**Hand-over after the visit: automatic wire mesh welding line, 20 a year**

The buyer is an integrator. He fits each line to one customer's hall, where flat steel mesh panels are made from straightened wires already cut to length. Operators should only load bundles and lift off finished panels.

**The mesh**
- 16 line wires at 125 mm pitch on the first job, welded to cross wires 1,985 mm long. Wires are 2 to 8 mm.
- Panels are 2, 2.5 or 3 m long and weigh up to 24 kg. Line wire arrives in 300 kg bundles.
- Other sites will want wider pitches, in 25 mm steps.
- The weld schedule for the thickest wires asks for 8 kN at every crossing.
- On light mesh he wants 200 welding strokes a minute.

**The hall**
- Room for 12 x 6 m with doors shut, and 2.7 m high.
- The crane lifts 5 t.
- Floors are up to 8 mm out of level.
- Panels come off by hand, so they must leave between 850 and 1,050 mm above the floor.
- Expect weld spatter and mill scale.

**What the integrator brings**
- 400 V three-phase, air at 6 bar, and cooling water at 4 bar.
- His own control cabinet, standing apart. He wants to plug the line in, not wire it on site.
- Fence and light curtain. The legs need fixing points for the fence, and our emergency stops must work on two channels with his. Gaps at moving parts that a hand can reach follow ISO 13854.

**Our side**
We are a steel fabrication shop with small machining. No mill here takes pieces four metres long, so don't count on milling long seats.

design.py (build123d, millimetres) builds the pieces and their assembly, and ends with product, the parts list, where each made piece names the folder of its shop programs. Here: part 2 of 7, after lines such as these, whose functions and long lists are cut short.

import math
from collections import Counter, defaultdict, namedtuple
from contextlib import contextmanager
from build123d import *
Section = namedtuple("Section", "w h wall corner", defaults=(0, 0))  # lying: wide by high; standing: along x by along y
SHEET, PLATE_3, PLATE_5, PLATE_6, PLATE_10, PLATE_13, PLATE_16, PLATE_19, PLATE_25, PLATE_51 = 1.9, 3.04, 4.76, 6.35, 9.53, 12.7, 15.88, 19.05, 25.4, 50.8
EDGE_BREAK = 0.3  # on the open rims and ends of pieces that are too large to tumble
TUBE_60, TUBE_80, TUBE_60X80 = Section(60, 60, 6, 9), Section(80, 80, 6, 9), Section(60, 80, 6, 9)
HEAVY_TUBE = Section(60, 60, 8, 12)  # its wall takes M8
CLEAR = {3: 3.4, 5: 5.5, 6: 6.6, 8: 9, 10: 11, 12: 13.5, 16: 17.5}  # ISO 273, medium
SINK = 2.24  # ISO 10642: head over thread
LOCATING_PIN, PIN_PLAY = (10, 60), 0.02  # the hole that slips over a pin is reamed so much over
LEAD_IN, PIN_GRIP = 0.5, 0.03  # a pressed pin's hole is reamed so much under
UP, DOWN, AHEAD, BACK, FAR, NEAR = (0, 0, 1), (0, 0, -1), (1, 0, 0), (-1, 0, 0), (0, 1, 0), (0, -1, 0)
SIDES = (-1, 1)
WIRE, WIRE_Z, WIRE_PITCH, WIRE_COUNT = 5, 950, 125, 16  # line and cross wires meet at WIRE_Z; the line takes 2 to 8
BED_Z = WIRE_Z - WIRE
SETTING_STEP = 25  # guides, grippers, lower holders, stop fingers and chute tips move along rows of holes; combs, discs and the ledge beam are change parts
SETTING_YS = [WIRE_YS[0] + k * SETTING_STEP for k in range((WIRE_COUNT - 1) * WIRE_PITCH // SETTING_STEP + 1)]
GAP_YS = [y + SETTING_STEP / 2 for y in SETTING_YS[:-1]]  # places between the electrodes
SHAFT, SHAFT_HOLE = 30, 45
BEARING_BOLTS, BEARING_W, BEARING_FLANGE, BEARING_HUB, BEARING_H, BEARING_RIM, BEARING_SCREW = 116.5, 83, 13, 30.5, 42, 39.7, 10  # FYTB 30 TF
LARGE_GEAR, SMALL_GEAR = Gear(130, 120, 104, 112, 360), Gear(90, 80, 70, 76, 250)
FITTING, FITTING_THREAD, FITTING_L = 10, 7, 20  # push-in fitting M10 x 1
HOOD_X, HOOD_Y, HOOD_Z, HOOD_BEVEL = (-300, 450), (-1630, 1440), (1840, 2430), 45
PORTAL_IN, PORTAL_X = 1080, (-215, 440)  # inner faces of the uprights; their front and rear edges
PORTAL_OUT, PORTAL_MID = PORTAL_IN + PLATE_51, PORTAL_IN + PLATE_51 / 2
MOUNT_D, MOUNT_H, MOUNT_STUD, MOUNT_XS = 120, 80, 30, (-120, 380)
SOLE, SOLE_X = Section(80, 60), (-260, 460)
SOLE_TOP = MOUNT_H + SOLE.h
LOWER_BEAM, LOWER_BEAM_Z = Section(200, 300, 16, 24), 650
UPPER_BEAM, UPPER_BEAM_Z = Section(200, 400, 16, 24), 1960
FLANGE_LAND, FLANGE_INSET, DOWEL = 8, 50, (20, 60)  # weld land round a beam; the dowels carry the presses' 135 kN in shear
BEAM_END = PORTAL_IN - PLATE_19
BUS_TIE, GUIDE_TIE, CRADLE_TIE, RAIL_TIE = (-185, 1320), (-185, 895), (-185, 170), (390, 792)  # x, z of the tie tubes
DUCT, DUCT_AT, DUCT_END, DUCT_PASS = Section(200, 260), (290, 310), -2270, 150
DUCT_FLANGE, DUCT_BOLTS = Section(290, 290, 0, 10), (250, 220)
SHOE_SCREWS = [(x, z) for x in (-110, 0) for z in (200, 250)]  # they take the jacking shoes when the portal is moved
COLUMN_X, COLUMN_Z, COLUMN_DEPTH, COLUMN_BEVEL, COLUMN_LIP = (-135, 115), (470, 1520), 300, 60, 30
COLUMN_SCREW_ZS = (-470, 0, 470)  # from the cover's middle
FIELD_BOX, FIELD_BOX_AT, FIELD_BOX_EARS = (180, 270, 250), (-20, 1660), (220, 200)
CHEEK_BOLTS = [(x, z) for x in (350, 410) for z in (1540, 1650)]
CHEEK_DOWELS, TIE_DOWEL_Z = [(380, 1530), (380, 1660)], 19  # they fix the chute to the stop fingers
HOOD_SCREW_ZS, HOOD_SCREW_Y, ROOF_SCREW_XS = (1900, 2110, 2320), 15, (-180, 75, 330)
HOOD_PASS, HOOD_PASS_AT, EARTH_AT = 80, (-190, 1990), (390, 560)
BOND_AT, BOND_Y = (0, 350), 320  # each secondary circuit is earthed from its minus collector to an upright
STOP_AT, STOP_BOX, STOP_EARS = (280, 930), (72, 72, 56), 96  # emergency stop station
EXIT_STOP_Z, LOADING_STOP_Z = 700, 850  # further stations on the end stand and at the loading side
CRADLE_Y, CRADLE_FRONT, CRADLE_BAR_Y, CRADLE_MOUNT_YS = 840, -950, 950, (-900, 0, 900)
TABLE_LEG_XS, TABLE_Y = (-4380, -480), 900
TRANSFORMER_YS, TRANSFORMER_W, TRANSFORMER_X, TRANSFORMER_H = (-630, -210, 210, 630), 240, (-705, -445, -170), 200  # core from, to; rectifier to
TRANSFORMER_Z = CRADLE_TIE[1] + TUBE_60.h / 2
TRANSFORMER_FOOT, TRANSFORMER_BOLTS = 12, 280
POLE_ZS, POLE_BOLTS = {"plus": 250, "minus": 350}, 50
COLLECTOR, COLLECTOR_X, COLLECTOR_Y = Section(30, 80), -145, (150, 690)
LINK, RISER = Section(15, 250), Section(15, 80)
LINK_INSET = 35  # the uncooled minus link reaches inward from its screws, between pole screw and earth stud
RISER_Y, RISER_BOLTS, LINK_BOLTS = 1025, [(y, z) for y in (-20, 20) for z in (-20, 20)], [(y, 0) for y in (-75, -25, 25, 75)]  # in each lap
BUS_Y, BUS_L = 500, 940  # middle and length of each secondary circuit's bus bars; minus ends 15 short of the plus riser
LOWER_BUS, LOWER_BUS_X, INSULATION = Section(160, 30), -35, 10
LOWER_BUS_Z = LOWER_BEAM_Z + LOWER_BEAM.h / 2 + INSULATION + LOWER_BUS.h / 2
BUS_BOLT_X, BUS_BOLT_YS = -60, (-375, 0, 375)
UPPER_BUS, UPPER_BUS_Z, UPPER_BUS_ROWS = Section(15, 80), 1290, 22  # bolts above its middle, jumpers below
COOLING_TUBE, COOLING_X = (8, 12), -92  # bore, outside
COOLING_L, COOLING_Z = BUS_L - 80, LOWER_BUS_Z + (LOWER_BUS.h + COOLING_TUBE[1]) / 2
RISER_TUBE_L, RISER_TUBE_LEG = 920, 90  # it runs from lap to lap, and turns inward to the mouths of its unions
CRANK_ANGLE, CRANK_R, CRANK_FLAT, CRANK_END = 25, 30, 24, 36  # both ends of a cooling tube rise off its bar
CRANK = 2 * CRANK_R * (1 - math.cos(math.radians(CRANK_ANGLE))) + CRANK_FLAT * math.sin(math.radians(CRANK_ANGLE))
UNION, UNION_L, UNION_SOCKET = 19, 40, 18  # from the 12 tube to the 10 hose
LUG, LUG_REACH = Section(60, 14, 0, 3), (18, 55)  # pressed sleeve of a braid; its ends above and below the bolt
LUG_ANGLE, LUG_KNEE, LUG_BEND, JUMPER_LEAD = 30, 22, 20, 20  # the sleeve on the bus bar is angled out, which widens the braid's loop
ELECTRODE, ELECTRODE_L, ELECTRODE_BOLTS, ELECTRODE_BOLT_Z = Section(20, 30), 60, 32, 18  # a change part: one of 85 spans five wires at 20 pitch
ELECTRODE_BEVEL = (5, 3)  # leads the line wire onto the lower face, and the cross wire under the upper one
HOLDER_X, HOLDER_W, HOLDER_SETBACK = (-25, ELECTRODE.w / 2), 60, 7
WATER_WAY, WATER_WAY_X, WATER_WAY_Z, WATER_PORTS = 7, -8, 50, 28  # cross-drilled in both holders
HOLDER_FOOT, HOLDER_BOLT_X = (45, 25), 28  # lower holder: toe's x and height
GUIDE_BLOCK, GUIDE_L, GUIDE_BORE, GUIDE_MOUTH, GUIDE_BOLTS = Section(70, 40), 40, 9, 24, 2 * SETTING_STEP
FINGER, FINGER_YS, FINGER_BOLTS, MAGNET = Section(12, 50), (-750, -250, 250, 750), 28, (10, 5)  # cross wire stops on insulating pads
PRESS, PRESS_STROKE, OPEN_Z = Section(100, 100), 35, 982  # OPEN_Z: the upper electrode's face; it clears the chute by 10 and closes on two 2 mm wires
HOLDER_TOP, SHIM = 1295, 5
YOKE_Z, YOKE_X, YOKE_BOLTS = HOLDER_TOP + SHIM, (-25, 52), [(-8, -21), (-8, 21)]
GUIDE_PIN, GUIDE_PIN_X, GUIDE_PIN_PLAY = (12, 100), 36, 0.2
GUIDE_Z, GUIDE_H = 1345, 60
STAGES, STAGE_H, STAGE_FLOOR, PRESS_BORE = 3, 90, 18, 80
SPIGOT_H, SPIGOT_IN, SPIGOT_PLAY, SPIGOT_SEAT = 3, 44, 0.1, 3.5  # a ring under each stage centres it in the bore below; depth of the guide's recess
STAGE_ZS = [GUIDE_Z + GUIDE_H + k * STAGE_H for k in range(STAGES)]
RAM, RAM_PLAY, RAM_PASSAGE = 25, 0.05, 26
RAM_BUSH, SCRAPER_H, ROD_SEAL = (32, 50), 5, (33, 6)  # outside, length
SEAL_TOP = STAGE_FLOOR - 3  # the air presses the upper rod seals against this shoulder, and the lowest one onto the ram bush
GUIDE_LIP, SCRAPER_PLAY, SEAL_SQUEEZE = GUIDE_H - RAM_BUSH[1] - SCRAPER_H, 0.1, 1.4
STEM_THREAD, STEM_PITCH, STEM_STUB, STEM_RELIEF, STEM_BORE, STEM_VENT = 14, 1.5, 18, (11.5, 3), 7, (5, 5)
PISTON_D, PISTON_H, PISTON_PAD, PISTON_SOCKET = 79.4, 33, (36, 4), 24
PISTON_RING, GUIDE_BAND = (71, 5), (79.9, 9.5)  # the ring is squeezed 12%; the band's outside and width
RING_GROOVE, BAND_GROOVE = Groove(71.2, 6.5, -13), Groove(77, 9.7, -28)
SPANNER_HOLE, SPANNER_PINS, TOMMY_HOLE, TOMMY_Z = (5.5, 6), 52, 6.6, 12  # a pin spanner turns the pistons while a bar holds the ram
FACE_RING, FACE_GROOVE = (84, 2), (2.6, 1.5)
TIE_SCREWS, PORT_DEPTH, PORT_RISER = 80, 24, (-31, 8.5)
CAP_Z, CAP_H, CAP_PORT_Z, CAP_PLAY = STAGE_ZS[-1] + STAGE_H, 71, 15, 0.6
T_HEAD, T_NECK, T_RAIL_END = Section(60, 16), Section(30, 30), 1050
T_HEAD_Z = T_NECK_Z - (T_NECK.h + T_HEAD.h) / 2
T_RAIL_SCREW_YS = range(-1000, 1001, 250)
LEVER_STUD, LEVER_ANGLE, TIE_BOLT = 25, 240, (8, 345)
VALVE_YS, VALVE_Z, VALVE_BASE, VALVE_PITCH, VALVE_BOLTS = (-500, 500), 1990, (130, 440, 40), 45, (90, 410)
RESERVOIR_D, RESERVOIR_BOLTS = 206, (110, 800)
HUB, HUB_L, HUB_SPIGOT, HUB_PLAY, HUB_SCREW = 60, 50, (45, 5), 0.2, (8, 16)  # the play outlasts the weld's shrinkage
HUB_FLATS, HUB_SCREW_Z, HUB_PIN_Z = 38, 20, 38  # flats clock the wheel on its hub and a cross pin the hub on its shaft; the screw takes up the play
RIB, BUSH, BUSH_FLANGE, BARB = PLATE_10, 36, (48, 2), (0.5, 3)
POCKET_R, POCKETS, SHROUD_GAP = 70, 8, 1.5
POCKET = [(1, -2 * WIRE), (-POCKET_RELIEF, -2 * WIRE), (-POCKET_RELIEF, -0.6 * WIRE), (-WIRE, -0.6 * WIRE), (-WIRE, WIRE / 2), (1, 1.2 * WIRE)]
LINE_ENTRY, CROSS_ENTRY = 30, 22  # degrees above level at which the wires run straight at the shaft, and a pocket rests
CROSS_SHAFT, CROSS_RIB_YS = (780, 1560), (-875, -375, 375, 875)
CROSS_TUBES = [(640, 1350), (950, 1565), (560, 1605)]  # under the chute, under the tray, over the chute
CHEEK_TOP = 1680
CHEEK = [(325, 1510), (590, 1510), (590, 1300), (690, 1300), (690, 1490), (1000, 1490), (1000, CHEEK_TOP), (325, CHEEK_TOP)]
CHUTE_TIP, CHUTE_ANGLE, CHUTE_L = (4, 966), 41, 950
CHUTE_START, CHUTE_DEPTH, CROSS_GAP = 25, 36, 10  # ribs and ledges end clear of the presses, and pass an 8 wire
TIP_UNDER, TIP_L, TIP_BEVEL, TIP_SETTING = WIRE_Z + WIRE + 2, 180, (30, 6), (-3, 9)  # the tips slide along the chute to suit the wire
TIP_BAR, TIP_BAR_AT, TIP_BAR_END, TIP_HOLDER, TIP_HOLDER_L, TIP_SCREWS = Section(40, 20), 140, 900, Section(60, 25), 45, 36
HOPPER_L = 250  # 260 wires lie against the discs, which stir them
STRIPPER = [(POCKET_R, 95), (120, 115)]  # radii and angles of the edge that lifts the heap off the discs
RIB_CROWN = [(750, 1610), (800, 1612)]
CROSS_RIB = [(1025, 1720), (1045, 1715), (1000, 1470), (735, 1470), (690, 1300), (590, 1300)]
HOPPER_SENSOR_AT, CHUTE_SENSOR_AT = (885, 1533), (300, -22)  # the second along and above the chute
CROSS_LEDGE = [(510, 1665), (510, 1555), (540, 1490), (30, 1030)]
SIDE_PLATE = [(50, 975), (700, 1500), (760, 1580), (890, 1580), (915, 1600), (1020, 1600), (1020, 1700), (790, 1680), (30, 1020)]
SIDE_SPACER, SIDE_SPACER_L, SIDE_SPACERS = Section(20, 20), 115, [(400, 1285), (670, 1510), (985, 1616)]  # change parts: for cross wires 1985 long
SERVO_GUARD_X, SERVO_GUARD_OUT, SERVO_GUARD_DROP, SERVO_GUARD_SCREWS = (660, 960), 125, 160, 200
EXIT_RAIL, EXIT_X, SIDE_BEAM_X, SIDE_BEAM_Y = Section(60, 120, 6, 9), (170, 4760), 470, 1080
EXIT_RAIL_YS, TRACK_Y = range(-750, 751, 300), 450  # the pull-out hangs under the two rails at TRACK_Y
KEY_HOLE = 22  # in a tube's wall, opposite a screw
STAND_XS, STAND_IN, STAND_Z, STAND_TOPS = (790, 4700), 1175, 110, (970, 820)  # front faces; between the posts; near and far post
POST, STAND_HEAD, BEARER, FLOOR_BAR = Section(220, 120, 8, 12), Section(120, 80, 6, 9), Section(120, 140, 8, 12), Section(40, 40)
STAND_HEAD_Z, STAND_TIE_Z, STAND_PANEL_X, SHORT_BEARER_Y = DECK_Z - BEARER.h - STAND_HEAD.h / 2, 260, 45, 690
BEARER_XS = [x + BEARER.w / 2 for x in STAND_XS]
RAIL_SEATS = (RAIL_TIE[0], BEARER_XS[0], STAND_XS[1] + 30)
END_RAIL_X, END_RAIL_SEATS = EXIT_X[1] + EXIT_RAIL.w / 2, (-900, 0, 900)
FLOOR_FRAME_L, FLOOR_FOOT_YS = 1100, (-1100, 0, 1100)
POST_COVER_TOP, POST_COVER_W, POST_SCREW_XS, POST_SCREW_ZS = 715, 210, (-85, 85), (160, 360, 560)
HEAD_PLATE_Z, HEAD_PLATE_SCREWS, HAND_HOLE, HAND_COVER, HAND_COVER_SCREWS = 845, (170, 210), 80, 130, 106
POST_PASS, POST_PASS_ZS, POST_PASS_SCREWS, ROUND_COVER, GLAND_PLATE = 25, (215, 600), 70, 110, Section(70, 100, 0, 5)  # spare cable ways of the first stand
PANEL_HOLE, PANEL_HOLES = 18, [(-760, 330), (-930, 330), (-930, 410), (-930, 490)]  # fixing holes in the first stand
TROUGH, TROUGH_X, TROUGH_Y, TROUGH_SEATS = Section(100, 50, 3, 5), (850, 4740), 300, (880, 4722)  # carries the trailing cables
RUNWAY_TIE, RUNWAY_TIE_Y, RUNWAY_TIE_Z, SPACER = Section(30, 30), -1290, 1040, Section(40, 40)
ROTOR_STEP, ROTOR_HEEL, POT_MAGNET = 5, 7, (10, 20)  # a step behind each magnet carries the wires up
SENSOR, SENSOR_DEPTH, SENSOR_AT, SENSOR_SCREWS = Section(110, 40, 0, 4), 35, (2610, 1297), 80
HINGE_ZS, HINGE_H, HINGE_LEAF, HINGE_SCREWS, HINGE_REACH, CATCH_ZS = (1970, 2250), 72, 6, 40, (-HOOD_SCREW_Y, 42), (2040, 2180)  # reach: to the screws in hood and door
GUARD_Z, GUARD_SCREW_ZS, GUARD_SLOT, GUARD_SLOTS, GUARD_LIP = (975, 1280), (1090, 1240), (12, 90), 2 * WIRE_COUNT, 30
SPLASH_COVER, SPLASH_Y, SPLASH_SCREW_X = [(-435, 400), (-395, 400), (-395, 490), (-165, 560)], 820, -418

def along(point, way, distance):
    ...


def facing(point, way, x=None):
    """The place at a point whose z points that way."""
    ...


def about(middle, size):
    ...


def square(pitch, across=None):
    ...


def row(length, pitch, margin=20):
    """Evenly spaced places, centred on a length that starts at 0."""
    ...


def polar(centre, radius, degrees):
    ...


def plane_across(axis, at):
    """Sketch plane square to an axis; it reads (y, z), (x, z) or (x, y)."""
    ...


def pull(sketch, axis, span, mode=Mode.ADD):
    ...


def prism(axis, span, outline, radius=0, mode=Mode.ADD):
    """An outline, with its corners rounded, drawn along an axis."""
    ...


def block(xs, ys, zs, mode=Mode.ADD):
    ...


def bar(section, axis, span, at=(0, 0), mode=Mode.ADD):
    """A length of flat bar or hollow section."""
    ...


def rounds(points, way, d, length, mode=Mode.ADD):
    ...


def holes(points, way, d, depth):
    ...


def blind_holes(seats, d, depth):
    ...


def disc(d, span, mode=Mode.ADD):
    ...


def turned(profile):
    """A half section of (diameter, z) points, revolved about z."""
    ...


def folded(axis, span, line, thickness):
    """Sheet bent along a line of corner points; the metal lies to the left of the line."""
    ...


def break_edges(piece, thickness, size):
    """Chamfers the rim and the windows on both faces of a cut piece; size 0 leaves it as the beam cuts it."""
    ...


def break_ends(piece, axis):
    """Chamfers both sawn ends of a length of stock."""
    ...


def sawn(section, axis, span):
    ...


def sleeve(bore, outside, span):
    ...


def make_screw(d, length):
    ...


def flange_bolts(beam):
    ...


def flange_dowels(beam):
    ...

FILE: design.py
def beam_dowels():
    return pattern((0, LOWER_BEAM_Z), flange_dowels(LOWER_BEAM)) + pattern((0, UPPER_BEAM_Z), flange_dowels(UPPER_BEAM))


def column_screws():
    return [(x, sum(COLUMN_Z) / 2 + z) for x in (COLUMN_X[0] - 0.6 * COLUMN_LIP, COLUMN_X[1] + 0.6 * COLUMN_LIP) for z in COLUMN_SCREW_ZS]


def pattern(centre, offsets):
    return [(centre[0] + u, centre[1] + v) for u, v in offsets]


def guide_tie_dowel():
    return GUIDE_TIE[0], GUIDE_TIE[1] + TIE_DOWEL_Z


def catch_seats():
    return [facing((HOOD_X[0] + SHEET, -HOOD_SCREW_Y, z), AHEAD) for z in CATCH_ZS]


def make_upright(edge_break=EDGE_BREAK):
    front, rear, top, bevel = HOOD_X[0] + SHEET, HOOD_X[1] - SHEET, HOOD_Z[1] - SHEET, HOOD_BEVEL + 5
    beams = ((LOWER_BEAM, LOWER_BEAM_Z), (UPPER_BEAM, UPPER_BEAM_Z))

    def through(points, d):
        holes([(x, -PLATE_51 / 2, z) for x, z in points], FAR, d, PLATE_51)

    with BuildPart() as upright:
        prism("Y", about(0, PLATE_51), [(PORTAL_X[0], SOLE_TOP), (PORTAL_X[1], SOLE_TOP), (PORTAL_X[1], HOOD_Z[0]), (rear, HOOD_Z[0] + 20), (rear, top - bevel), (rear - bevel, top),
                                        (front + bevel, top), (front, top - bevel), (front, HOOD_Z[0] + 20), (PORTAL_X[0], HOOD_Z[0])])
        through([DUCT_AT], DUCT_PASS)
        through([HOOD_PASS_AT], HOOD_PASS)
        through([EARTH_AT, BOND_AT], 8)
        through([BUS_TIE, GUIDE_TIE, CRADLE_TIE, RAIL_TIE] + [p for beam, z in beams for p in pattern((0, z), flange_bolts(beam))], CLEAR[16])
        through(beam_dowels(), DOWEL[0] - PIN_GRIP)
        through(CHEEK_BOLTS, 10)
        through(SHOE_SCREWS, 16)
        through([*CHEEK_DOWELS, guide_tie_dowel()], LOCATING_PIN[0] - PIN_GRIP)
        through(pattern(DUCT_AT, square(*DUCT_BOLTS)) + pattern(FIELD_BOX_AT, square(*FIELD_BOX_EARS)) + column_screws() + pattern(STOP_AT, [(s * STOP_EARS / 2, 0) for s in SIDES]), 8)
        for x, way in ((front, AHEAD), (rear, BACK)):
            holes([(x, s * HOOD_SCREW_Y, z) for s in SIDES for z in HOOD_SCREW_ZS], way, 6, 16)
        holes([(front, HINGE_REACH[0], z) for z in pairs(HINGE_ZS, HINGE_SCREWS)], AHEAD, 6, 16)
        magnet_holes(catch_seats(), POT_MAGNET)
        holes([(x, 0, top) for x in ROOF_SCREW_XS], DOWN, 6, 16)
        holes([(PORTAL_X[0], 0, RUNWAY_TIE_Z)], AHEAD, 12, 34)
        holes([(PORTAL_X[0], 0, z) for z in GUARD_SCREW_ZS], AHEAD, 6, 16)
        break_edges(upright, PLATE_51, edge_break)
    return upright.part


def make_sole_bar():
    with BuildPart() as sole:
        bar(SOLE, "X", SOLE_X)
        holes([(x, 0, -SOLE.h / 2) for x in MOUNT_XS], UP, 20, MOUNT_STUD + 10)
    return sole.part


def make_machine_mount():
    with BuildPart() as mount:
        turned([(0, 0), (MOUNT_D, 0), (MOUNT_D, 30), (MOUNT_D - 30, 45), (50, 45), (50, MOUNT_H), (20, MOUNT_H), (20, MOUNT_H + MOUNT_STUD), (0, MOUNT_H + MOUNT_STUD)])
    return mount.part


def make_lower_beam():
    with BuildPart() as beam:
        bar(LOWER_BEAM, "Y", (-BEAM_END, BEAM_END))
        holes([(BUS_BOLT_X, s * BUS_Y + y, LOWER_BEAM.h / 2) for s in SIDES for y in BUS_BOLT_YS], DOWN, 10, LOWER_BEAM.wall)
    return beam.part


def make_upper_beam():
    with BuildPart() as beam:
        bar(UPPER_BEAM, "Y", (-BEAM_END, BEAM_END))
        holes([(0, y, -UPPER_BEAM.h / 2) for y in T_RAIL_SCREW_YS], UP, 10, UPPER_BEAM.wall)
        holes([(-UPPER_BEAM.w / 2, y + v, VALVE_Z - UPPER_BEAM_Z + u) for y in VALVE_YS for u, v in square(*VALVE_BOLTS)], AHEAD, 8, UPPER_BEAM.wall)
        holes([(x, y, UPPER_BEAM.h / 2) for x, y in square(*RESERVOIR_BOLTS)], DOWN, 10, UPPER_BEAM.wall)
    return beam.part


def beam_flange(beam):
    with BuildPart() as flange:
        bar(Section(beam.w + 2 * FLANGE_LAND, beam.h + 2 * FLANGE_LAND, 0, 20), "Y", about(0, PLATE_19))
        holes([(x, -PLATE_19 / 2, z) for x, z in flange_bolts(beam)], FAR, 16, PLATE_19)
        holes([(x, -PLATE_19 / 2, z) for x, z in flange_dowels(beam)], FAR, DOWEL[0] - PIN_GRIP, PLATE_19)
    return flange.part


def make_lower_beam_flange():
    return beam_flange(LOWER_BEAM)


def make_upper_beam_flange():
    return beam_flange(UPPER_BEAM)


def make_tie_end():
    with BuildPart() as end:
        bar(Section(TUBE_60.w, TUBE_60.h, 0, TUBE_60.corner), "Y", about(0, PLATE_19))
        holes([(0, -PLATE_19 / 2, 0)], FAR, 16, PLATE_19)
        holes([(0, -PLATE_19 / 2, TIE_DOWEL_Z)], FAR, LOCATING_PIN[0] + PIN_PLAY, PLATE_19)
    return end.part


def tie_tube(points, way, d, end=BEAM_END):
    section = HEAVY_TUBE if d > TUBE_60.wall else TUBE_60
    with BuildPart() as tie:
        bar(section, "Y", (-end, end))
        holes([along(point, way, -section.w / 2) for point in points], way, d, section.wall)
    return tie.part


def make_bus_tie():
    return tie_tube([(0, s * BUS_Y + y, UPPER_BUS_Z + UPPER_BUS_ROWS - BUS_TIE[1]) for s in SIDES for y in BUS_BOLT_YS], BACK, 8)


def pairs(ys, spacing):
    """The row of holes that takes a pair of screws at each place."""
    return sorted({v for y in ys for v in about(y, spacing)})


def guide_bolts(ys=SETTING_YS):
    return [(0, y, 0) for y in pairs(ys, GUIDE_BOLTS)]


def finger_bolts(ys):
    return [(s * FINGER_BOLTS / 2, y, 0) for y in ys for s in SIDES]


def make_guide_tie():
    with BuildPart() as tie:
        add(tie_tube(guide_bolts(), DOWN, 6))
        holes([along(point, UP, TUBE_60.h / 2) for point in finger_bolts(GAP_YS)], DOWN, 5, TUBE_60.wall)
    return tie.part


def transformer_bolts():
    return [(0, y + s * TRANSFORMER_BOLTS / 2, 0) for y in TRANSFORMER_YS for s in SIDES]


def make_cradle_tie():
    return tie_tube(transformer_bolts(), DOWN, 8)


def make_cradle_bearer():
    return tie_tube(transformer_bolts(), DOWN, 8, TABLE_Y - TUBE_60.w / 2 - PLATE_19)


def make_rail_tie():
    return tie_tube([(0, y, 0) for y in EXIT_RAIL_YS], DOWN, 8)


def make_cradle_side():
    return sawn(TUBE_60, "X", (0, CRADLE_TIE[0] + TUBE_60.w / 2 - CRADLE_FRONT - SOLE.w / 2))


def make_cradle_bar():
    with BuildPart() as front:
        bar(SOLE, "Y", (-CRADLE_BAR_Y, CRADLE_BAR_Y))
        break_ends(front, "Y")
        holes([(0, y, -SOLE.h / 2) for y in CRADLE_MOUNT_YS], UP, 20, MOUNT_STUD + 10)
    return front.part


# ---- Welding circuit

def pole_bolts():
    return [(COLLECTOR_X - COLLECTOR.w / 2, s * POLE_BOLTS / 2, z - TRANSFORMER_Z) for z in POLE_ZS.values() for s in SIDES]


def transformer_port(k):
    """Mouth of the primary gland (0) and of the water inlet and outlet (-1, 1)."""
    return TRANSFORMER_X[0] - 50, 80 * k, 60 if k else 140


def make_transformer():
    front, middle, rear = TRANSFORMER_X
    feet = (TABLE_LEG_XS[1], CRADLE_TIE[0])
    with BuildPart() as transformer:
        bar(Section(TRANSFORMER_W, TRANSFORMER_H, 0, 12), "X", (front, middle), (0, TRANSFORMER_H / 2))
        for x in (front + 60, middle - 90):  # core clamps
            block((x, x + 25), about(0, TRANSFORMER_W + 16), (10, TRANSFORMER_H + 8))
        block((middle, rear), about(0, TRANSFORMER_W - 60), (0, TRANSFORMER_H))  # rectifier stack
        block((front - 30, front), about(0, 110), (100, 180))  # terminal box
        rounds([transformer_port(k) for k in (-1, 0, 1)], AHEAD, 26, 50)
        for x in feet:
            block(about(x, 30), about(0, TRANSFORMER_BOLTS + 30), (0, TRANSFORMER_FOOT))
        holes([(x, s * TRANSFORMER_BOLTS / 2, 0) for x in feet for s in SIDES], UP, CLEAR[8], TRANSFORMER_FOOT)
        for z in POLE_ZS.values():
            block((rear, COLLECTOR_X - COLLECTOR.w / 2), about(0, 2 * POLE_BOLTS), about(z - TRANSFORMER_Z, 60))
        holes(pole_bolts(), BACK, 10, 20)
        holes([(SPLASH_SCREW_X, 0, TRANSFORMER_H)], DOWN, 6, 14)
    return transformer.part


def collector(end, lap, stud_ys=()):
    with BuildPart() as copper:
        bar(COLLECTOR, "Y", (COLLECTOR_Y[0], end))
        holes([(COLLECTOR.w / 2, y + s * POLE_BOLTS / 2, 0) for y in TRANSFORMER_YS[2:] for s in SIDES], BACK, CLEAR[10], COLLECTOR.w)
        holes([(COLLECTOR.w / 2, y, z) for y, z in lap], BACK, 10, COLLECTOR.w)
        for y in stud_ys:
            holes([(COLLECTOR.w / 2, y, 0)], BACK, 8, COLLECTOR.w)
    return copper.part


def make_minus_collector():
    return collector(COLLECTOR_Y[1], pattern((BUS_Y, 0), LINK_BOLTS), [BOND_Y])


def make_plus_collector():
    return collector(RISER_Y + RISER.h / 2, pattern((RISER_Y, 0), RISER_BOLTS))


def standing_conductor(section, bolts, low, high, above):
    with BuildPart() as copper:
        bar(section, "Z", (low - COLLECTOR.h / 2, high + above))
        holes([(section.w / 2, y, lap + z) for y, z in bolts for lap in (low, high)], BACK, CLEAR[10], section.w)
    return copper.part


def make_minus_link():
    return standing_conductor(LINK, pattern((LINK_INSET, 0), LINK_BOLTS), POLE_ZS["minus"], LOWER_BUS_Z, LOWER_BUS.h / 2)


def make_plus_riser():
    return standing_conductor(RISER, RISER_BOLTS, POLE_ZS["plus"], UPPER_BUS_Z, UPPER_BUS.h / 2)


def make_lower_bus():
    top = LOWER_BUS.h / 2
    with BuildPart() as bus:
        bar(LOWER_BUS, "Y", about(0, BUS_L), (LOWER_BUS_X, 0))
        holes([(BUS_BOLT_X, y, top) for y in BUS_BOLT_YS], DOWN, CLEAR[12], LOWER_BUS.h)
        holes([(HOLDER_BOLT_X, y - BUS_L / 2, top) for y in row(BUS_L, SETTING_STEP)], DOWN, 8, LOWER_BUS.h)
        holes([(LOWER_BUS_X - LOWER_BUS.w / 2, y, z) for y, z in LINK_BOLTS], AHEAD, 10, 26)
    return bus.part


def cooling_tube_half():
    """Half its length, and half of the straight that lies on the bar."""
    end, angle = COOLING_L / 2 - UNION_L + UNION_SOCKET, math.radians(CRANK_ANGLE)
    return end, end - CRANK_END - 2 * CRANK_R * math.sin(angle) - CRANK_FLAT * math.cos(angle)


def bent_tube(lower, upper):
    """A copper tube through the (x, z) corners of two halves, the lower one mirrored below z = 0."""
    with BuildPart() as tube:
        with BuildLine(Plane.XZ) as path:
            FilletPolyline(*[(x, -z) for x, z in lower[::-1]], *upper, radius=CRANK_R)
        with BuildSketch(Plane(path.line @ 0, z_dir=path.line % 0)) as wall:
            Circle(COOLING_TUBE[1] / 2)
            Circle(COOLING_TUBE[0] / 2, mode=Mode.SUBTRACT)
        sweep(wall.sketch, path.line)
    return tube.part


def cranked_half():
    (end, flat), tangent = cooling_tube_half(), CRANK_R * math.tan(math.radians(CRANK_ANGLE / 2))
    return [(0, flat + tangent), (CRANK, end - CRANK_END - tangent), (CRANK, end)]


def make_cooling_tube():
    return bent_tube(cranked_half(), cranked_half())


def riser_tube_end():
    return RISER_TUBE_LEG - UNION_L + UNION_SOCKET, RISER_TUBE_L / 2


def elbowed_half():
    return [(0, RISER_TUBE_L / 2), riser_tube_end()]


def make_riser_tube():
    return bent_tube(elbowed_half(), elbowed_half())


def make_plus_tube():
    return bent_tube(cranked_half(), elbowed_half())


def make_tube_union():
    with BuildPart() as union:
        bore, tube = COOLING_TUBE
        turned([(bore, 0), (UNION, 0), (UNION, -UNION_L), (tube, -UNION_L), (tube, UNION_SOCKET - UNION_L), (bore, UNION_SOCKET - UNION_L)])
    return union.part


def make_lower_bus_insulator():
    with BuildPart() as strip:
        bar(Section(LOWER_BUS.w, INSULATION), "Y", about(0, BUS_L + 10), (LOWER_BUS_X + 5, 0))
        holes([(BUS_BOLT_X, y, INSULATION / 2) for y in BUS_BOLT_YS], DOWN, CLEAR[12], INSULATION)
    return strip.part


def upper_bus(side):
    face = UPPER_BUS.w / 2
    with BuildPart() as bus:
        bar(UPPER_BUS, "Y", sorted((side * (BUS_Y - BUS_L / 2), side * (RISER_Y + RISER.h / 2))))
        holes([(face, side * BUS_Y + y, UPPER_BUS_ROWS) for y in BUS_BOLT_YS], BACK, CLEAR[10], UPPER_BUS.w)
        holes([(face, side * k * WIRE_PITCH / 2, -UPPER_BUS_ROWS) for k in range(1, WIRE_COUNT)] + [(face, side * RISER_Y + y, z) for y, z in RISER_BOLTS], BACK, 10, UPPER_BUS.w)
    return bus.part


def make_near_upper_bus():
    return upper_bus(-1)


def make_far_upper_bus():
    return upper_bus(1)


def make_upper_bus_insulator():
    with BuildPart() as strip:
        bar(Section(INSULATION, 40), "Y", about(0, BUS_L))
        holes([(INSULATION / 2, y, 0) for y in BUS_BOLT_YS], BACK, CLEAR[10], INSULATION)
    return strip.part


def make_jumper_lug():
    with BuildPart() as lug:
        bar(LUG, "X", (-LUG_REACH[0], LUG_REACH[1]), (0, LUG.h / 2))
        disc(CLEAR[10], (0, LUG.h), Mode.SUBTRACT)
    return lug.part


def angled_lug_mouth():
    """Where the braid leaves the angled sleeve: below the bolt, and off the bus bar."""
    return polar((LUG_KNEE, LUG.h / 2), LUG_REACH[1] - LUG_KNEE, LUG_ANGLE)


def make_angled_jumper_lug():
    with BuildPart() as lug:
        with BuildLine(Plane.XZ) as path:
            FilletPolyline((-LUG_REACH[0], LUG.h / 2), (LUG_KNEE, LUG.h / 2), angled_lug_mouth(), radius=LUG_BEND)
        with BuildSketch(plane_across("X", -LUG_REACH[0])) as section:
            with Locations((0, LUG.h / 2)):
                RectangleRounded(LUG.w, LUG.h, LUG.corner)
        sweep(section.sketch, path.line)
        disc(CLEAR[10], (0, LUG.h), Mode.SUBTRACT)
    return lug.part


def electrode_outline():
    half = [(ELECTRODE.w / 2 - ELECTRODE_BEVEL[0], 0), (ELECTRODE.w / 2, ELECTRODE_BEVEL[1]), (ELECTRODE.w / 2, ELECTRODE.h)]
    return half + [(-x, z) for x, z in half[::-1]]


def make_electrode():
    with BuildPart() as electrode:
        prism("Y", about(0, ELECTRODE_L), electrode_outline())
        holes([(-ELECTRODE.w / 2, s * ELECTRODE_BOLTS / 2, ELECTRODE_BOLT_Z) for s in SIDES], AHEAD, 8, ELECTRODE.w)
    return electrode.part


def water_ways(z):
    """Mouth, way, diameter and depth of the cross hole, of its plug's seat and of the two ports."""
    side = (WATER_WAY_X, HOLDER_W / 2, z)
    ports = [((HOLDER_X[0], y, z), AHEAD, FITTING, WATER_WAY_X - HOLDER_X[0] + 4) for y in about(0, WATER_PORTS)]
    return [(side, NEAR, WATER_WAY, (HOLDER_W + WATER_PORTS) / 2), (side, NEAR, FITTING, FITTING_THREAD + 5), *ports]


def make_upper_holder():
    """z = 0 is the face of its electrode, which seats in the step."""
    top = HOLDER_TOP - OPEN_Z
    with BuildPart() as holder:
        block(HOLDER_X, about(0, HOLDER_W), (HOLDER_SETBACK, top))
        block(about(0, ELECTRODE.w), about(0, HOLDER_W), (0, ELECTRODE.h), Mode.SUBTRACT)
        holes([(HOLDER_X[0], s * ELECTRODE_BOLTS / 2, ELECTRODE_BOLT_Z) for s in SIDES], AHEAD, CLEAR[8], ELECTRODE.w)
        holes([(HOLDER_X[0], 0, UPPER_BUS_Z - UPPER_BUS_ROWS - OPEN_Z)], AHEAD, 10, 22)
        holes([(x, y, top) for x, y in YOKE_BOLTS], DOWN, 8, 22)
        for mouth, *hole in water_ways(WATER_WAY_Z):
            holes([mouth], *hole)
    return holder.part


def make_lower_holder():
    """z = 0 is the face of its electrode, which seats in the step."""
    sole = LOWER_BUS_Z + LOWER_BUS.h / 2 - BED_Z
    with BuildPart() as holder:
        block(HOLDER_X, about(0, HOLDER_W), (sole, -HOLDER_SETBACK))
        block((HOLDER_X[0], HOLDER_FOOT[0]), about(0, HOLDER_W), (sole, sole + HOLDER_FOOT[1]))
        block(about(0, ELECTRODE.w), about(0, HOLDER_W), (-ELECTRODE.h, 0), Mode.SUBTRACT)
        holes([(HOLDER_X[0], s * ELECTRODE_BOLTS / 2, -ELECTRODE_BOLT_Z) for s in SIDES], AHEAD, CLEAR[8], ELECTRODE.w)
        holes([(HOLDER_BOLT_X, s * SETTING_STEP / 2, sole) for s in SIDES], UP, CLEAR[8], HOLDER_FOOT[1])
        for mouth, *hole in water_ways(-WATER_WAY_Z):
            holes([mouth], *hole)
    return holder.part


def make_wire_guide():
    seat = GUIDE_TIE[1] + TUBE_60.h / 2
    with BuildPart() as guide:
        bar(GUIDE_BLOCK, "X", about(0, GUIDE_L), (0, GUIDE_BLOCK.h / 2))
        with Locations(facing((-GUIDE_L / 2, 0, BED_Z + GUIDE_BORE / 2 - seat), BACK)):
            CounterSinkHole(GUIDE_BORE / 2, GUIDE_MOUTH / 2, counter_sink_angle=90)
        holes([(0, s * GUIDE_BOLTS / 2, 0) for s in SIDES], UP, CLEAR[6], GUIDE_BLOCK.h)
    return guide.part


def finger_tip():
    return -WIRE / 2 - GUIDE_TIE[0], 0, WIRE_Z + WIRE / 2 - GUIDE_TIE[1] - TUBE_60.h / 2 - SHIM


def magnet_holes(seats, size=MAGNET):
    """Drilled 0.1 wider for the glue; the magnet sits on the rim of the drill's point."""
    blind_holes(seats, size[0] + 0.1, size[1])


def make_stop_finger():
    with BuildPart() as finger:
        bar(FINGER, "X", (-FINGER_BOLTS, finger_tip()[0]), (0, FINGER.h / 2))
        holes(finger_bolts([0]), UP, CLEAR[6], FINGER.h)
        magnet_holes([facing(finger_tip(), BACK)])
    return finger.part


def make_finger_insulator():
    with BuildPart() as pad:
        block(about(0, 2 * FINGER_BOLTS), about(0, 2 * FINGER.w), (0, SHIM))
        holes(finger_bolts([0]), UP, CLEAR[6], SHIM)
    return pad.part


def make_magnet():
    return sleeve(0, MAGNET[0], (0, MAGNET[1]))


# ---- Press

def make_press_rail_neck():
    with BuildPart() as neck:
        bar(T_NECK, "Y", (-T_RAIL_END, T_RAIL_END))
        holes([(0, y, -T_NECK.h / 2) for y in T_RAIL_SCREW_YS], UP, CLEAR[10], T_NECK.h)
    return neck.part


def make_press_rail():
    with BuildPart() as head:
        bar(T_HEAD, "Y", (-T_RAIL_END, T_RAIL_END))
        with Locations(*[facing((0, y, -T_HEAD.h / 2), DOWN) for y in T_RAIL_SCREW_YS]):
            CounterSinkHole(CLEAR[10] / 2, SINK * 10 / 2, counter_sink_angle=90)
    return head.part


def cap_outline():
    low, high = about(T_HEAD_Z - CAP_Z + CAP_PLAY / 2, T_HEAD.h + CAP_PLAY)
    edge, neck, head = PRESS.w / 2, T_NECK.w / 2 + 1, T_HEAD.w / 2
    return [(-edge, 0), (edge, 0), (edge, CAP_H), (neck, CAP_H), (neck, high), (head, high), (head, low), (-head - CAP_PLAY, low),
            (-head - CAP_PLAY, high), (-neck, high), (-neck, CAP_H), (-edge, CAP_H)]


def make_press_cap():
    """Slides on the T-rail. The first stroke seats it against the rail's underside; the lever's friction, 1.6 kN against 0.4, keeps it there."""
    edge, head = PRESS.w / 2, T_HEAD.w / 2
    with BuildPart() as cap:
        prism("Y", about(0, PRESS.h), cap_outline())
        holes([(x, y, 0) for x, y in square(TIE_SCREWS)], UP, 8, 21)
        holes([(-edge, 0, T_HEAD_Z - CAP_Z)], AHEAD, 10, edge - head)
        holes([(-edge, 0, CAP_PORT_Z)], AHEAD, FITTING, PORT_DEPTH)
        holes([(PORT_RISER[0], 0, 0)], UP, PORT_RISER[1], CAP_PORT_Z)
    return cap.part


def make_press_stage():
    """One cylinder with its floor; the port leads under the piston."""
    with BuildPart() as stage:
        bar(PRESS, "Z", (0, STAGE_H))
        disc(PRESS_BORE, (STAGE_FLOOR, STAGE_H), Mode.SUBTRACT)
        disc(ROD_SEAL[0], (0, SEAL_TOP), Mode.SUBTRACT)
        rims = stage.edges().filter_by(GeomType.CIRCLE).sort_by(Axis.Z)
        chamfer([rims[0], rims[-1]], LEAD_IN)
        disc(RAM_PASSAGE, (0, STAGE_FLOOR), Mode.SUBTRACT)
        turned([(SPIGOT_IN, 0), (PRESS_BORE - SPIGOT_PLAY, 0), (PRESS_BORE - SPIGOT_PLAY, -SPIGOT_H), (SPIGOT_IN, -SPIGOT_H)])
        with BuildSketch(Plane.XY.offset(STAGE_H)):
            Circle((sum(FACE_RING) + FACE_GROOVE[0]) / 2)
            Circle((sum(FACE_RING) - FACE_GROOVE[0]) / 2, mode=Mode.SUBTRACT)
        extrude(amount=-FACE_GROOVE[1], mode=Mode.SUBTRACT)
        holes([(x, y, 0) for x, y in square(TIE_SCREWS)], UP, CLEAR[8], STAGE_H)
        holes([(-PRESS.w / 2, 0, STAGE_FLOOR / 2)], AHEAD, FITTING, PORT_DEPTH)
        holes([(PORT_RISER[0], 0, STAGE_FLOOR)], DOWN, PORT_RISER[1], STAGE_FLOOR / 2)
    return stage.part


def make_ram_guide():
    with BuildPart() as guide:
        bar(PRESS, "Z", (0, GUIDE_H))
        disc(RAM_BUSH[0], (GUIDE_LIP, GUIDE_H), Mode.SUBTRACT)
        disc(RAM_PASSAGE, (0, GUIDE_LIP), Mode.SUBTRACT)
        disc(PRESS_BORE, (GUIDE_H - SPIGOT_SEAT, GUIDE_H), Mode.SUBTRACT)
        rims = guide.edges().filter_by(GeomType.CIRCLE).group_by(Axis.Z)
        chamfer([rims[0][0], rims[-2].sort_by(SortBy.RADIUS)[0], rims[-1][0]], LEAD_IN)
        holes([(x, y, 0) for x, y in square(TIE_SCREWS)], UP, CLEAR[8], GUIDE_H)
        holes([(GUIDE_PIN_X, 0, 0)], UP, GUIDE_PIN[0] + GUIDE_PIN_PLAY, GUIDE_H)
    return guide.part


def piston_rim():
    """Half section from the pad on top, z = 0, round both grooves to the underside."""
    top, bottom = -PISTON_PAD[1], -PISTON_PAD[1] - PISTON_H
    rim = [(PISTON_PAD[0], 0), (PISTON_PAD[0], top), (PISTON_D - 2 * LEAD_IN, top), (PISTON_D, top - LEAD_IN)]
    for groove in (RING_GROOVE, BAND_GROOVE):
        low, high = about(groove.z, groove.width)
        rim += [(PISTON_D, high), (groove.root, high), (groove.root, low), (PISTON_D, low)]
    return rim + [(PISTON_D, bottom + LEAD_IN), (PISTON_D - 2 * LEAD_IN, bottom)]


def spanner_holes():
    blind_holes([facing((0, y, -PISTON_PAD[1]), DOWN) for y in about(0, SPANNER_PINS)], *SPANNER_HOLE)


def stem_end(z, way):
    """Half section of a rod's end from its shoulder at z: lead-in, relief and threaded stub."""
    d = RAM - RAM_PLAY
    return [(d, z - way), (d - 2 * LEAD_IN, z), (STEM_RELIEF[0], z), (STEM_RELIEF[0], z + way * STEM_RELIEF[1]), (STEM_THREAD, z + way * STEM_RELIEF[1]),
            (STEM_THREAD, z + way * (STEM_STUB - 1)), (STEM_THREAD - 2, z + way * STEM_STUB), (0, z + way * STEM_STUB)]


def make_stem_piston():
    """Its hollow stem screws into the piston below and leads the air on to that stage."""
    with BuildPart() as piston:
        turned([(0, 0), *piston_rim(), (RAM - RAM_PLAY, piston_rim()[-1][1]), *stem_end(-STAGE_H, -1)])
        holes([(0, 0, 0)], DOWN, STEM_THREAD, PISTON_SOCKET)
        holes([(0, 0, 0)], DOWN, STEM_BORE, STAGE_H + STEM_STUB)
        holes([(-RAM / 2, 0, STEM_VENT[1] - STAGE_H)], AHEAD, STEM_VENT[0], RAM)
        spanner_holes()
    return piston.part

def make_ram_piston():
    with BuildPart() as piston:
        turned([(STEM_THREAD, 0), *piston_rim(), (STEM_THREAD, piston_rim()[-1][1])])
        spanner_holes()
    return piston.part


def ram_length():
    return STAGE_ZS[1] - PISTON_PAD[1] - PISTON_H - YOKE_Z - PLATE_19


def make_ram():
    with BuildPart() as ram:
        turned([*stem_end(0, -1)[::-1], *stem_end(ram_length(), 1)])
        holes([(-RAM / 2, 0, TOMMY_Z)], AHEAD, TOMMY_HOLE, RAM)
    return ram.part


def make_ram_yoke():
    with BuildPart() as yoke:
        bar(Section(YOKE_X[1] - YOKE_X[0], HOLDER_W, 0, 5), "Z", (0, PLATE_19), (sum(YOKE_X) / 2, 0))
        disc(STEM_THREAD, (0, PLATE_19), Mode.SUBTRACT)
        holes([(x, y, 0) for x, y in YOKE_BOLTS], UP, CLEAR[10], PLATE_19)
        holes([(GUIDE_PIN_X, 0, 0)], UP, GUIDE_PIN[0] - PIN_GRIP, PLATE_19)
    return yoke.part


def make_holder_insulator():
    with BuildPart() as shim:
        block(HOLDER_X, about(0, HOLDER_W), (0, SHIM))
        holes([(x, y, 0) for x, y in YOKE_BOLTS], UP, CLEAR[10], SHIM)
    return shim.part


def make_tie_bolt():
    return make_screw(*TIE_BOLT)


def make_ram_bush():
    return sleeve(RAM, RAM_BUSH[0], (0, RAM_BUSH[1]))


def make_ram_scraper():
    return sleeve(RAM + SCRAPER_PLAY, RAM_BUSH[0] - SCRAPER_PLAY, (0, SCRAPER_H))


def make_rod_seal():
    return sleeve(RAM - SEAL_SQUEEZE, ROD_SEAL[0], (-ROD_SEAL[1], 0))


def o_ring(bore, cord):
    with BuildPart() as ring:
        Torus((bore + cord) / 2, cord / 2)
    return ring.part


def make_piston_seal():
    return o_ring(*PISTON_RING)


def make_guide_band():
    return sleeve(BAND_GROOVE.root, GUIDE_BAND[0], about(0, GUIDE_BAND[1]))


def make_stage_seal():
    return o_ring(*FACE_RING)


def make_clamping_lever():
    with BuildPart() as lever:
        turned([(0, -LEVER_STUD), (10, -LEVER_STUD), (10, 0), (19, 0), (19, 12), (25, 12), (22, 42), (0, 42)])
        prism("Y", about(0, 13), [(0, 24), (80, 48), (80, 58), (0, 40)], 3)
    return lever.part


def valve_port(k, side):
    """Mouth of the working (-1) or return (1) port of the valve k."""
    return -VALVE_BASE[0] / 2 - 12, (k - (WIRE_COUNT / 2 - 1) / 2) * VALVE_PITCH + 10 * side, VALVE_BASE[2] / 2


def make_valve_terminal():
    with BuildPart() as terminal:
        block(about(0, VALVE_BASE[0]), about(0, VALVE_BASE[1]), (0, VALVE_BASE[2]))
        with Locations((0, 0, VALVE_BASE[2])):
            with GridLocations(1, VALVE_PITCH, 1, WIRE_COUNT // 2):
                Box(VALVE_BASE[0] - 10, VALVE_PITCH - 6, 55, align=(Align.CENTER, Align.CENTER, Align.MIN))
        rounds([valve_port(k, s) for k in range(WIRE_COUNT // 2) for s in SIDES], AHEAD, 14, 12)
        holes([(x, y, 0) for x, y in square(*VALVE_BOLTS)], UP, CLEAR[8], VALVE_BASE[2])
    return terminal.part


def make_air_reservoir():
    with BuildPart() as vessel:
        rounds([(0, -RESERVOIR_BOLTS[1] / 2 + 40, RESERVOIR_D / 2 + 5)], FAR, RESERVOIR_D, RESERVOIR_BOLTS[1] - 80)
        fillet(vessel.edges().filter_by(GeomType.CIRCLE), 60)
        block(about(0, RESERVOIR_BOLTS[0] + 30), about(0, RESERVOIR_BOLTS[1] + 30), (0, 10))
        holes([(x, y, 0) for x, y in square(*RESERVOIR_BOLTS)], UP, CLEAR[10], 10)
    return vessel.part


# ---- Separating wheels

def make_wheel_hub():
    with BuildPart() as hub:
        bore = SHAFT + HUB_PLAY
        turned([(bore + 2 * LEAD_IN, -HUB_SPIGOT[1]), (HUB_SPIGOT[0], -HUB_SPIGOT[1]), (HUB_SPIGOT[0], 0), (HUB, 0), (HUB, HUB_L), (bore, HUB_L), (bore, LEAD_IN - HUB_SPIGOT[1])])
        for s in SIDES:
            block((s * HUB_FLATS / 2, s * HUB / 2), about(0, HUB), (-HUB_SPIGOT[1], 0), Mode.SUBTRACT)
        holes([(HUB / 2, 0, HUB_SCREW_Z)], BACK, HUB_SCREW[0], HUB / 2)
        holes([(HUB / 2, 0, HUB_PIN_Z)], BACK, LOCATING_PIN[0] + PIN_PLAY, HUB)
    return hub.part


def hub_seat(thickness):
    with BuildSketch() as seat:
        Circle(HUB_SPIGOT[0] / 2 + 0.15)
        Rectangle(HUB_FLATS + 0.2, HUB, mode=Mode.INTERSECT)
    pull(seat, "Z", (0, thickness), Mode.SUBTRACT)


def wheel_shaft(span, ribs, thickness):
    """Cross-drilled in one plane for the pin of the wheel beside each rib."""
    with BuildPart() as shaft:
        disc(SHAFT, span)
        holes([(SHAFT / 2, 0, z + RIB / 2 + BUSH_FLANGE[1] + thickness + HUB_PIN_Z) for z in ribs], BACK, LOCATING_PIN[0] - PIN_GRIP, SHAFT)
    return shaft.part


def entry(shaft, degrees, reach, height=0):
    """A point over the floor on which the wires run at a pocket disc."""
    return polar(polar(shaft, reach, degrees), height - WIRE / 2, degrees + 90)


def barb(d, z, way):
    """Half section of a catch that snaps behind a hole, with its lead-in."""
    return [(d, z), (d + 2 * BARB[0], z), (d - 1, z + way * BARB[1])]


def make_shaft_bush():  # slit to spring into its hole
    with BuildPart() as bush:
        (flange, t), bore, back = BUSH_FLANGE, SHAFT + 0.2, -RIB - BUSH_FLANGE[1] - 0.1
        turned([(bore, 0), (flange, 0), (flange, -t), (BUSH, -t), *barb(BUSH, back, -1), (bore, back - BARB[1])])
    return bush.part


def make_pocket_disc():
    """It turns anticlockwise."""
    with BuildPart() as wheel:
        with BuildSketch():
            Circle(POCKET_R)
            with PolarLocations(POCKET_R, POCKETS):
                Polygon(*POCKET[::-1], align=None, mode=Mode.SUBTRACT)
        extrude(amount=PLATE_6)
        hub_seat(PLATE_6)
    return wheel.part


# ---- Cross wire feeder

def gear_screws(centre, gear):
    return pattern(centre, square(gear.holes))


def bearing_screws(centre, degrees=0):
    return [polar(centre, s * BEARING_BOLTS / 2, degrees) for s in SIDES]


def pierce(axis, thickness, points, d):
    """Holes through a plate that lies about zero on that axis."""
    if axis == "X":
        holes([(-thickness / 2, y, z) for y, z in points], AHEAD, d, thickness)
    else:
        holes([(x, -thickness / 2, z) for x, z in points], FAR, d, thickness)


def guard_screw_xs():
    return about(sum(SERVO_GUARD_X) / 2, SERVO_GUARD_SCREWS)


def make_feeder_cheek(edge_break=EDGE_BREAK):
    with BuildPart() as cheek:
        prism("Y", about(0, PLATE_16), CHEEK, 12)
        pierce("Y", PLATE_16, CHEEK_BOLTS, CLEAR[10])
        pierce("Y", PLATE_16, CHEEK_DOWELS, LOCATING_PIN[0] + PIN_PLAY)
        pierce("Y", PLATE_16, [CROSS_SHAFT], SHAFT_HOLE)
        pierce("Y", PLATE_16, gear_screws(CROSS_SHAFT, SMALL_GEAR), 8)
        pierce("Y", PLATE_16, bearing_screws(CROSS_SHAFT), BEARING_SCREW)
        holes([(x, 0, CHEEK_TOP) for x in guard_screw_xs()], DOWN, 6, 16)
        break_edges(cheek, PLATE_16, edge_break)
    return cheek.part


def make_cross_feeder_tube():
    return sawn(TUBE_60, "Y", (-PORTAL_OUT, PORTAL_OUT))


def tube_window(at):
    bar(Section(TUBE_60.w + 0.4, TUBE_60.h + 0.4, 0, TUBE_60.corner), "Y", about(0, RIB), at, Mode.SUBTRACT)


def on_chute(run, height=0):
    """The point so far up the chute from its tip, and so high over its face."""
    return polar(polar(CHUTE_TIP, run, CHUTE_ANGLE), height, CHUTE_ANGLE + 90)


def cross_sensors():
    """Middle and slope of the hopper's level sensor, and of the one that sees each wire pass."""
    return [(HOPPER_SENSOR_AT, 90), (on_chute(*CHUTE_SENSOR_AT), CHUTE_ANGLE)]


def cross_sensor_screws():
    return [polar(at, s * SENSOR_SCREWS / 2, slope) for at, slope in cross_sensors() for s in SIDES]


def make_chute_rib(edge_break=EDGE_BREAK):
    with BuildPart() as rib:
        floor = [entry(CROSS_SHAFT, CROSS_ENTRY, reach) for reach in (POCKET_R - 8, HOPPER_L)]
        under = [on_chute(run, -CHUTE_DEPTH) for run in (600, CHUTE_START + 20)]
        prism("Y", about(0, RIB), [on_chute(CHUTE_START), on_chute(CHUTE_L), *RIB_CROWN, *floor, *CROSS_RIB, *under])
        pierce("Y", RIB, cross_sensor_screws(), 5)
        pierce("Y", RIB, [CROSS_SHAFT], BUSH)
        pierce("Y", RIB, SIDE_SPACERS, CLEAR[8])
        for at in CROSS_TUBES[:2]:
            tube_window(at)
        break_edges(rib, RIB, edge_break)
    return rib.part


def make_chute_ledge(edge_break=EDGE_BREAK):
    roof = [on_chute(run, CROSS_GAP) for run in (CHUTE_START + 5, CHUTE_L + 20)]
    with BuildPart() as ledge:
        prism("Y", about(0, RIB), [*roof, CROSS_SHAFT, *(polar(CROSS_SHAFT, *at) for at in STRIPPER), *CROSS_LEDGE])
        pierce("Y", RIB, [CROSS_SHAFT], 2 * (POCKET_R + SHROUD_GAP))  # shroud that keeps the wire in its pocket
        fillet(ledge.edges().filter_by(Axis.Y).sort_by(Axis.X)[-1], LEAD_IN)
        tube_window(CROSS_TUBES[2])
        break_edges(ledge, RIB, edge_break)
    return ledge.part


def make_tip_bar():
    """Its top, z = 0, is welded under the ribs; x runs up the chute."""
    ys = [y for y in SETTING_YS if abs(y) < TIP_BAR_END and min(abs(y - rib) for rib in CROSS_RIB_YS) > 2 * SETTING_STEP]
    with BuildPart() as carrier:
        bar(TIP_BAR, "Y", (-TIP_BAR_END, TIP_BAR_END), (0, -TIP_BAR.h / 2))
        holes([(0, y, 0) for y in ys], DOWN, 6, TIP_BAR.h)
    return carrier.part


def tip_holder_screws():
    return [(0, y, TIP_HOLDER.h) for y in about(SETTING_STEP, SETTING_STEP)]


def make_tip_holder():
    with BuildPart() as holder:
        bar(TIP_HOLDER, "Y", (PLATE_6 / 2, PLATE_6 / 2 + TIP_HOLDER_L), (0, TIP_HOLDER.h / 2))
        holes(tip_holder_screws(), DOWN, CLEAR[6], TIP_HOLDER.h)
        holes([(x, PLATE_6 / 2, TIP_HOLDER.h / 2) for x in about(0, TIP_SCREWS)], FAR, 6, 18)
    return holder.part


def tip_screws(shift=0):
    return [on_chute(run, TIP_HOLDER.h / 2 - CHUTE_DEPTH) for run in about(TIP_BAR_AT + shift, TIP_SCREWS)]


def make_chute_tip():
    """Carries the chute on between two electrodes; the mesh leaves under it."""
    depth, angle = CHUTE_DEPTH - 2, math.radians(CHUTE_ANGLE)
    heel = (TIP_UNDER - CHUTE_TIP[1] + depth * math.cos(angle)) / math.sin(angle)
    with BuildPart() as tip:
        prism("Y", about(0, PLATE_6), [(CHUTE_TIP[0], TIP_UNDER), CHUTE_TIP, on_chute(TIP_L - TIP_BEVEL[0]), on_chute(TIP_L, -TIP_BEVEL[1]), on_chute(TIP_L, -depth), on_chute(heel, -depth)])
        with BuildSketch(Plane.XZ):
            with Locations(*tip_screws(-sum(TIP_SETTING) / 2)):
                SlotCenterToCenter(TIP_SETTING[1] - TIP_SETTING[0], CLEAR[6], rotation=CHUTE_ANGLE)
        extrude(amount=PLATE_6, both=True, mode=Mode.SUBTRACT)
    return tip.part


def make_chute_side_plate(edge_break=EDGE_BREAK):
    with BuildPart() as plate:
        prism("Y", about(0, PLATE_6), SIDE_PLATE, 8)
        pierce("Y", PLATE_6, SIDE_SPACERS, CLEAR[8])
        break_edges(plate, PLATE_6, edge_break)
    return plate.part


def make_chute_spacer():
    with BuildPart() as spacer:
        bar(SIDE_SPACER, "Y", about(0, SIDE_SPACER_L))
        for s in SIDES:
            holes([(0, s * SIDE_SPACER_L / 2, 0)], (0, -s, 0), 8, 20)
    return spacer.part


def make_servo_guard(edge_break=EDGE_BREAK):
    with BuildPart() as guard:
        folded("X", SERVO_GUARD_X, [(-SERVO_GUARD_OUT, -SERVO_GUARD_DROP), (-SERVO_GUARD_OUT, 0), (12, 0)], PLATE_3)
        holes([(x, 0, 0) for x in guard_screw_xs()], UP, CLEAR[6], PLATE_3)
        break_edges(guard, PLATE_3, edge_break)
    return guard.part


# ---- Exit stands

def post_screws():
    return [(x, z) for x in POST_SCREW_XS for z in POST_SCREW_ZS]


def pass_screws(heights):
    return [(0, z) for z in pairs(heights, POST_PASS_SCREWS)]


def head_plate_screws():
    return pattern((0, HEAD_PLATE_Z), square(*HEAD_PLATE_SCREWS))


def hand_cover_screws():
    return [polar((0, HEAD_PLATE_Z), HAND_COVER_SCREWS / 2, 90 + 120 * k) for k in range(3)]


def make_near_post():
    with BuildPart() as post:
        bar(POST, "Z", (STAND_Z, STAND_TOPS[0]))
        chamfer(post.edges().group_by(Axis.Z)[0], EDGE_BREAK)
        for points, d in ((post_screws() + pass_screws(POST_PASS_ZS), 6), (head_plate_screws(), 8), ([(0, z) for z in (*POST_PASS_ZS, HEAD_PLATE_Z)], POST_PASS)):
            holes([(x, -POST.h / 2, z) for x, z in points], FAR, d, POST.wall)
    return post.part


def make_far_post():
    with BuildPart() as post:
        bar(POST, "Z", (STAND_Z, STAND_TOPS[1]))
        chamfer(post.edges().group_by(Axis.Z)[0], EDGE_BREAK)
        holes([(0, POST.h / 2, z) for z in about(EXIT_STOP_Z, STOP_EARS)], NEAR, 8, POST.wall)
    return post.part


def make_post_cap():
    return sawn(Section(POST.w, POST.h, 0, POST.corner), "Z", (0, PLATE_5))


def post_cover(fixings, d, heights, edge_break):
    with BuildPart() as cover:
        bar(Section(POST_COVER_W, POST_COVER_TOP - STAND_Z, 0, 5), "Y", about(0, SHEET), (0, (POST_COVER_TOP + STAND_Z) / 2))
        pierce("Y", SHEET, fixings, CLEAR[6])
        pierce("Y", SHEET, [(0, z) for z in heights], d)
        break_edges(cover, SHEET, edge_break)
    return cover.part


def make_post_cover(edge_break=EDGE_BREAK):
    return post_cover(post_screws(), 22, POST_SCREW_ZS[1:], edge_break)


def make_first_post_cover(edge_break=EDGE_BREAK):
    return post_cover(post_screws() + pass_screws(POST_PASS_ZS), POST_PASS, POST_PASS_ZS, edge_break)


def make_round_cover():
    with BuildPart() as cover:
        rounds([(0, -PLATE_6 / 2, POST_PASS_ZS[0])], FAR, ROUND_COVER, PLATE_6)
        pierce("Y", PLATE_6, pass_screws(POST_PASS_ZS[:1]), CLEAR[6])
    return cover.part


def make_gland_plate():
    with BuildPart() as plate:
        bar(GLAND_PLATE, "Y", about(0, PLATE_6), (0, POST_PASS_ZS[1]))
        pierce("Y", PLATE_6, pass_screws(POST_PASS_ZS[1:]), CLEAR[6])
    return plate.part


def make_post_head_plate():
    with BuildPart() as plate:
        bar(Section(POST.w, 2 * (HEAD_PLATE_Z - POST_COVER_TOP), 0, 8), "Y", about(0, PLATE_13), (0, HEAD_PLATE_Z))
        pierce("Y", PLATE_13, head_plate_screws(), CLEAR[8])
        pierce("Y", PLATE_13, [(0, HEAD_PLATE_Z)], HAND_HOLE)
        pierce("Y", PLATE_13, hand_cover_screws(), 6)
    return plate.part


def make_hand_hole_cover():
    with BuildPart() as cover:
        rounds([(0, -PLATE_10 / 2, HEAD_PLATE_Z)], FAR, HAND_COVER, PLATE_10)
        pierce("Y", PLATE_10, hand_cover_screws(), CLEAR[6])
    return cover.part


def make_stand_head():
    with BuildPart() as head:
        bar(STAND_HEAD, "Y", (-STAND_IN, STAND_IN))
        holes([(seat - x, TROUGH_Y, -STAND_HEAD.h / 2) for seat, x in zip(TROUGH_SEATS, BEARER_XS)], UP, 6, STAND_HEAD.wall)
    return head.part


def make_stand_tie():
    return sawn(TUBE_80, "Y", (-STAND_IN, STAND_IN))


def make_stand_panel():
    with BuildPart() as panel:
        block((0, PLATE_5), (-STAND_IN, STAND_IN), (STAND_TIE_Z + TUBE_80.h / 2, STAND_HEAD_Z - STAND_HEAD.h / 2))
    return panel.part


def make_first_stand_panel():
    with BuildPart() as panel:
        add(make_stand_panel())
        holes([(0, y, z) for y, z in PANEL_HOLES], AHEAD, PANEL_HOLE, PLATE_5)
    return panel.part


def bearer(span, seats):
    with BuildPart() as tube:
        bar(BEARER, "Y", span)
        holes([(x, y, BEARER.h / 2) for x, y in seats], DOWN, 8, BEARER.wall)
    return tube.part


def make_short_bearer():
    return bearer((SHORT_BEARER_Y, STAND_IN), [(0, EXIT_RAIL_YS[-1]), (0, SIDE_BEAM_Y)])


def make_end_bearer():
    rails = [(RAIL_SEATS[2] - BEARER_XS[1], y) for y in (-SIDE_BEAM_Y, *EXIT_RAIL_YS, SIDE_BEAM_Y)]
    return bearer((-STAND_IN, STAND_IN), rails + [(END_RAIL_X - BEARER_XS[1], y) for y in END_RAIL_SEATS])


def make_floor_cross_bar():
    with BuildPart() as cross:
        bar(FLOOR_BAR, "Y", (-STAND_IN, STAND_IN))
        holes([(0, y, FLOOR_BAR.h / 2) for y in FLOOR_FOOT_YS], DOWN, 16, FLOOR_BAR.h)
    return cross.part


def make_floor_side_bar():
    return sawn(FLOOR_BAR, "X", (FLOOR_BAR.w, FLOOR_FRAME_L - FLOOR_BAR.w))


def make_cable_trough():
    with BuildPart() as trough:
        bar(TROUGH, "X", TROUGH_X)
        holes([(x, 0, TROUGH.h / 2) for x in TROUGH_SEATS], DOWN, CLEAR[6], TROUGH.wall)
        holes([(x, 0, -TROUGH.h / 2) for x in TROUGH_SEATS], UP, KEY_HOLE, TROUGH.wall)
    return trough.part
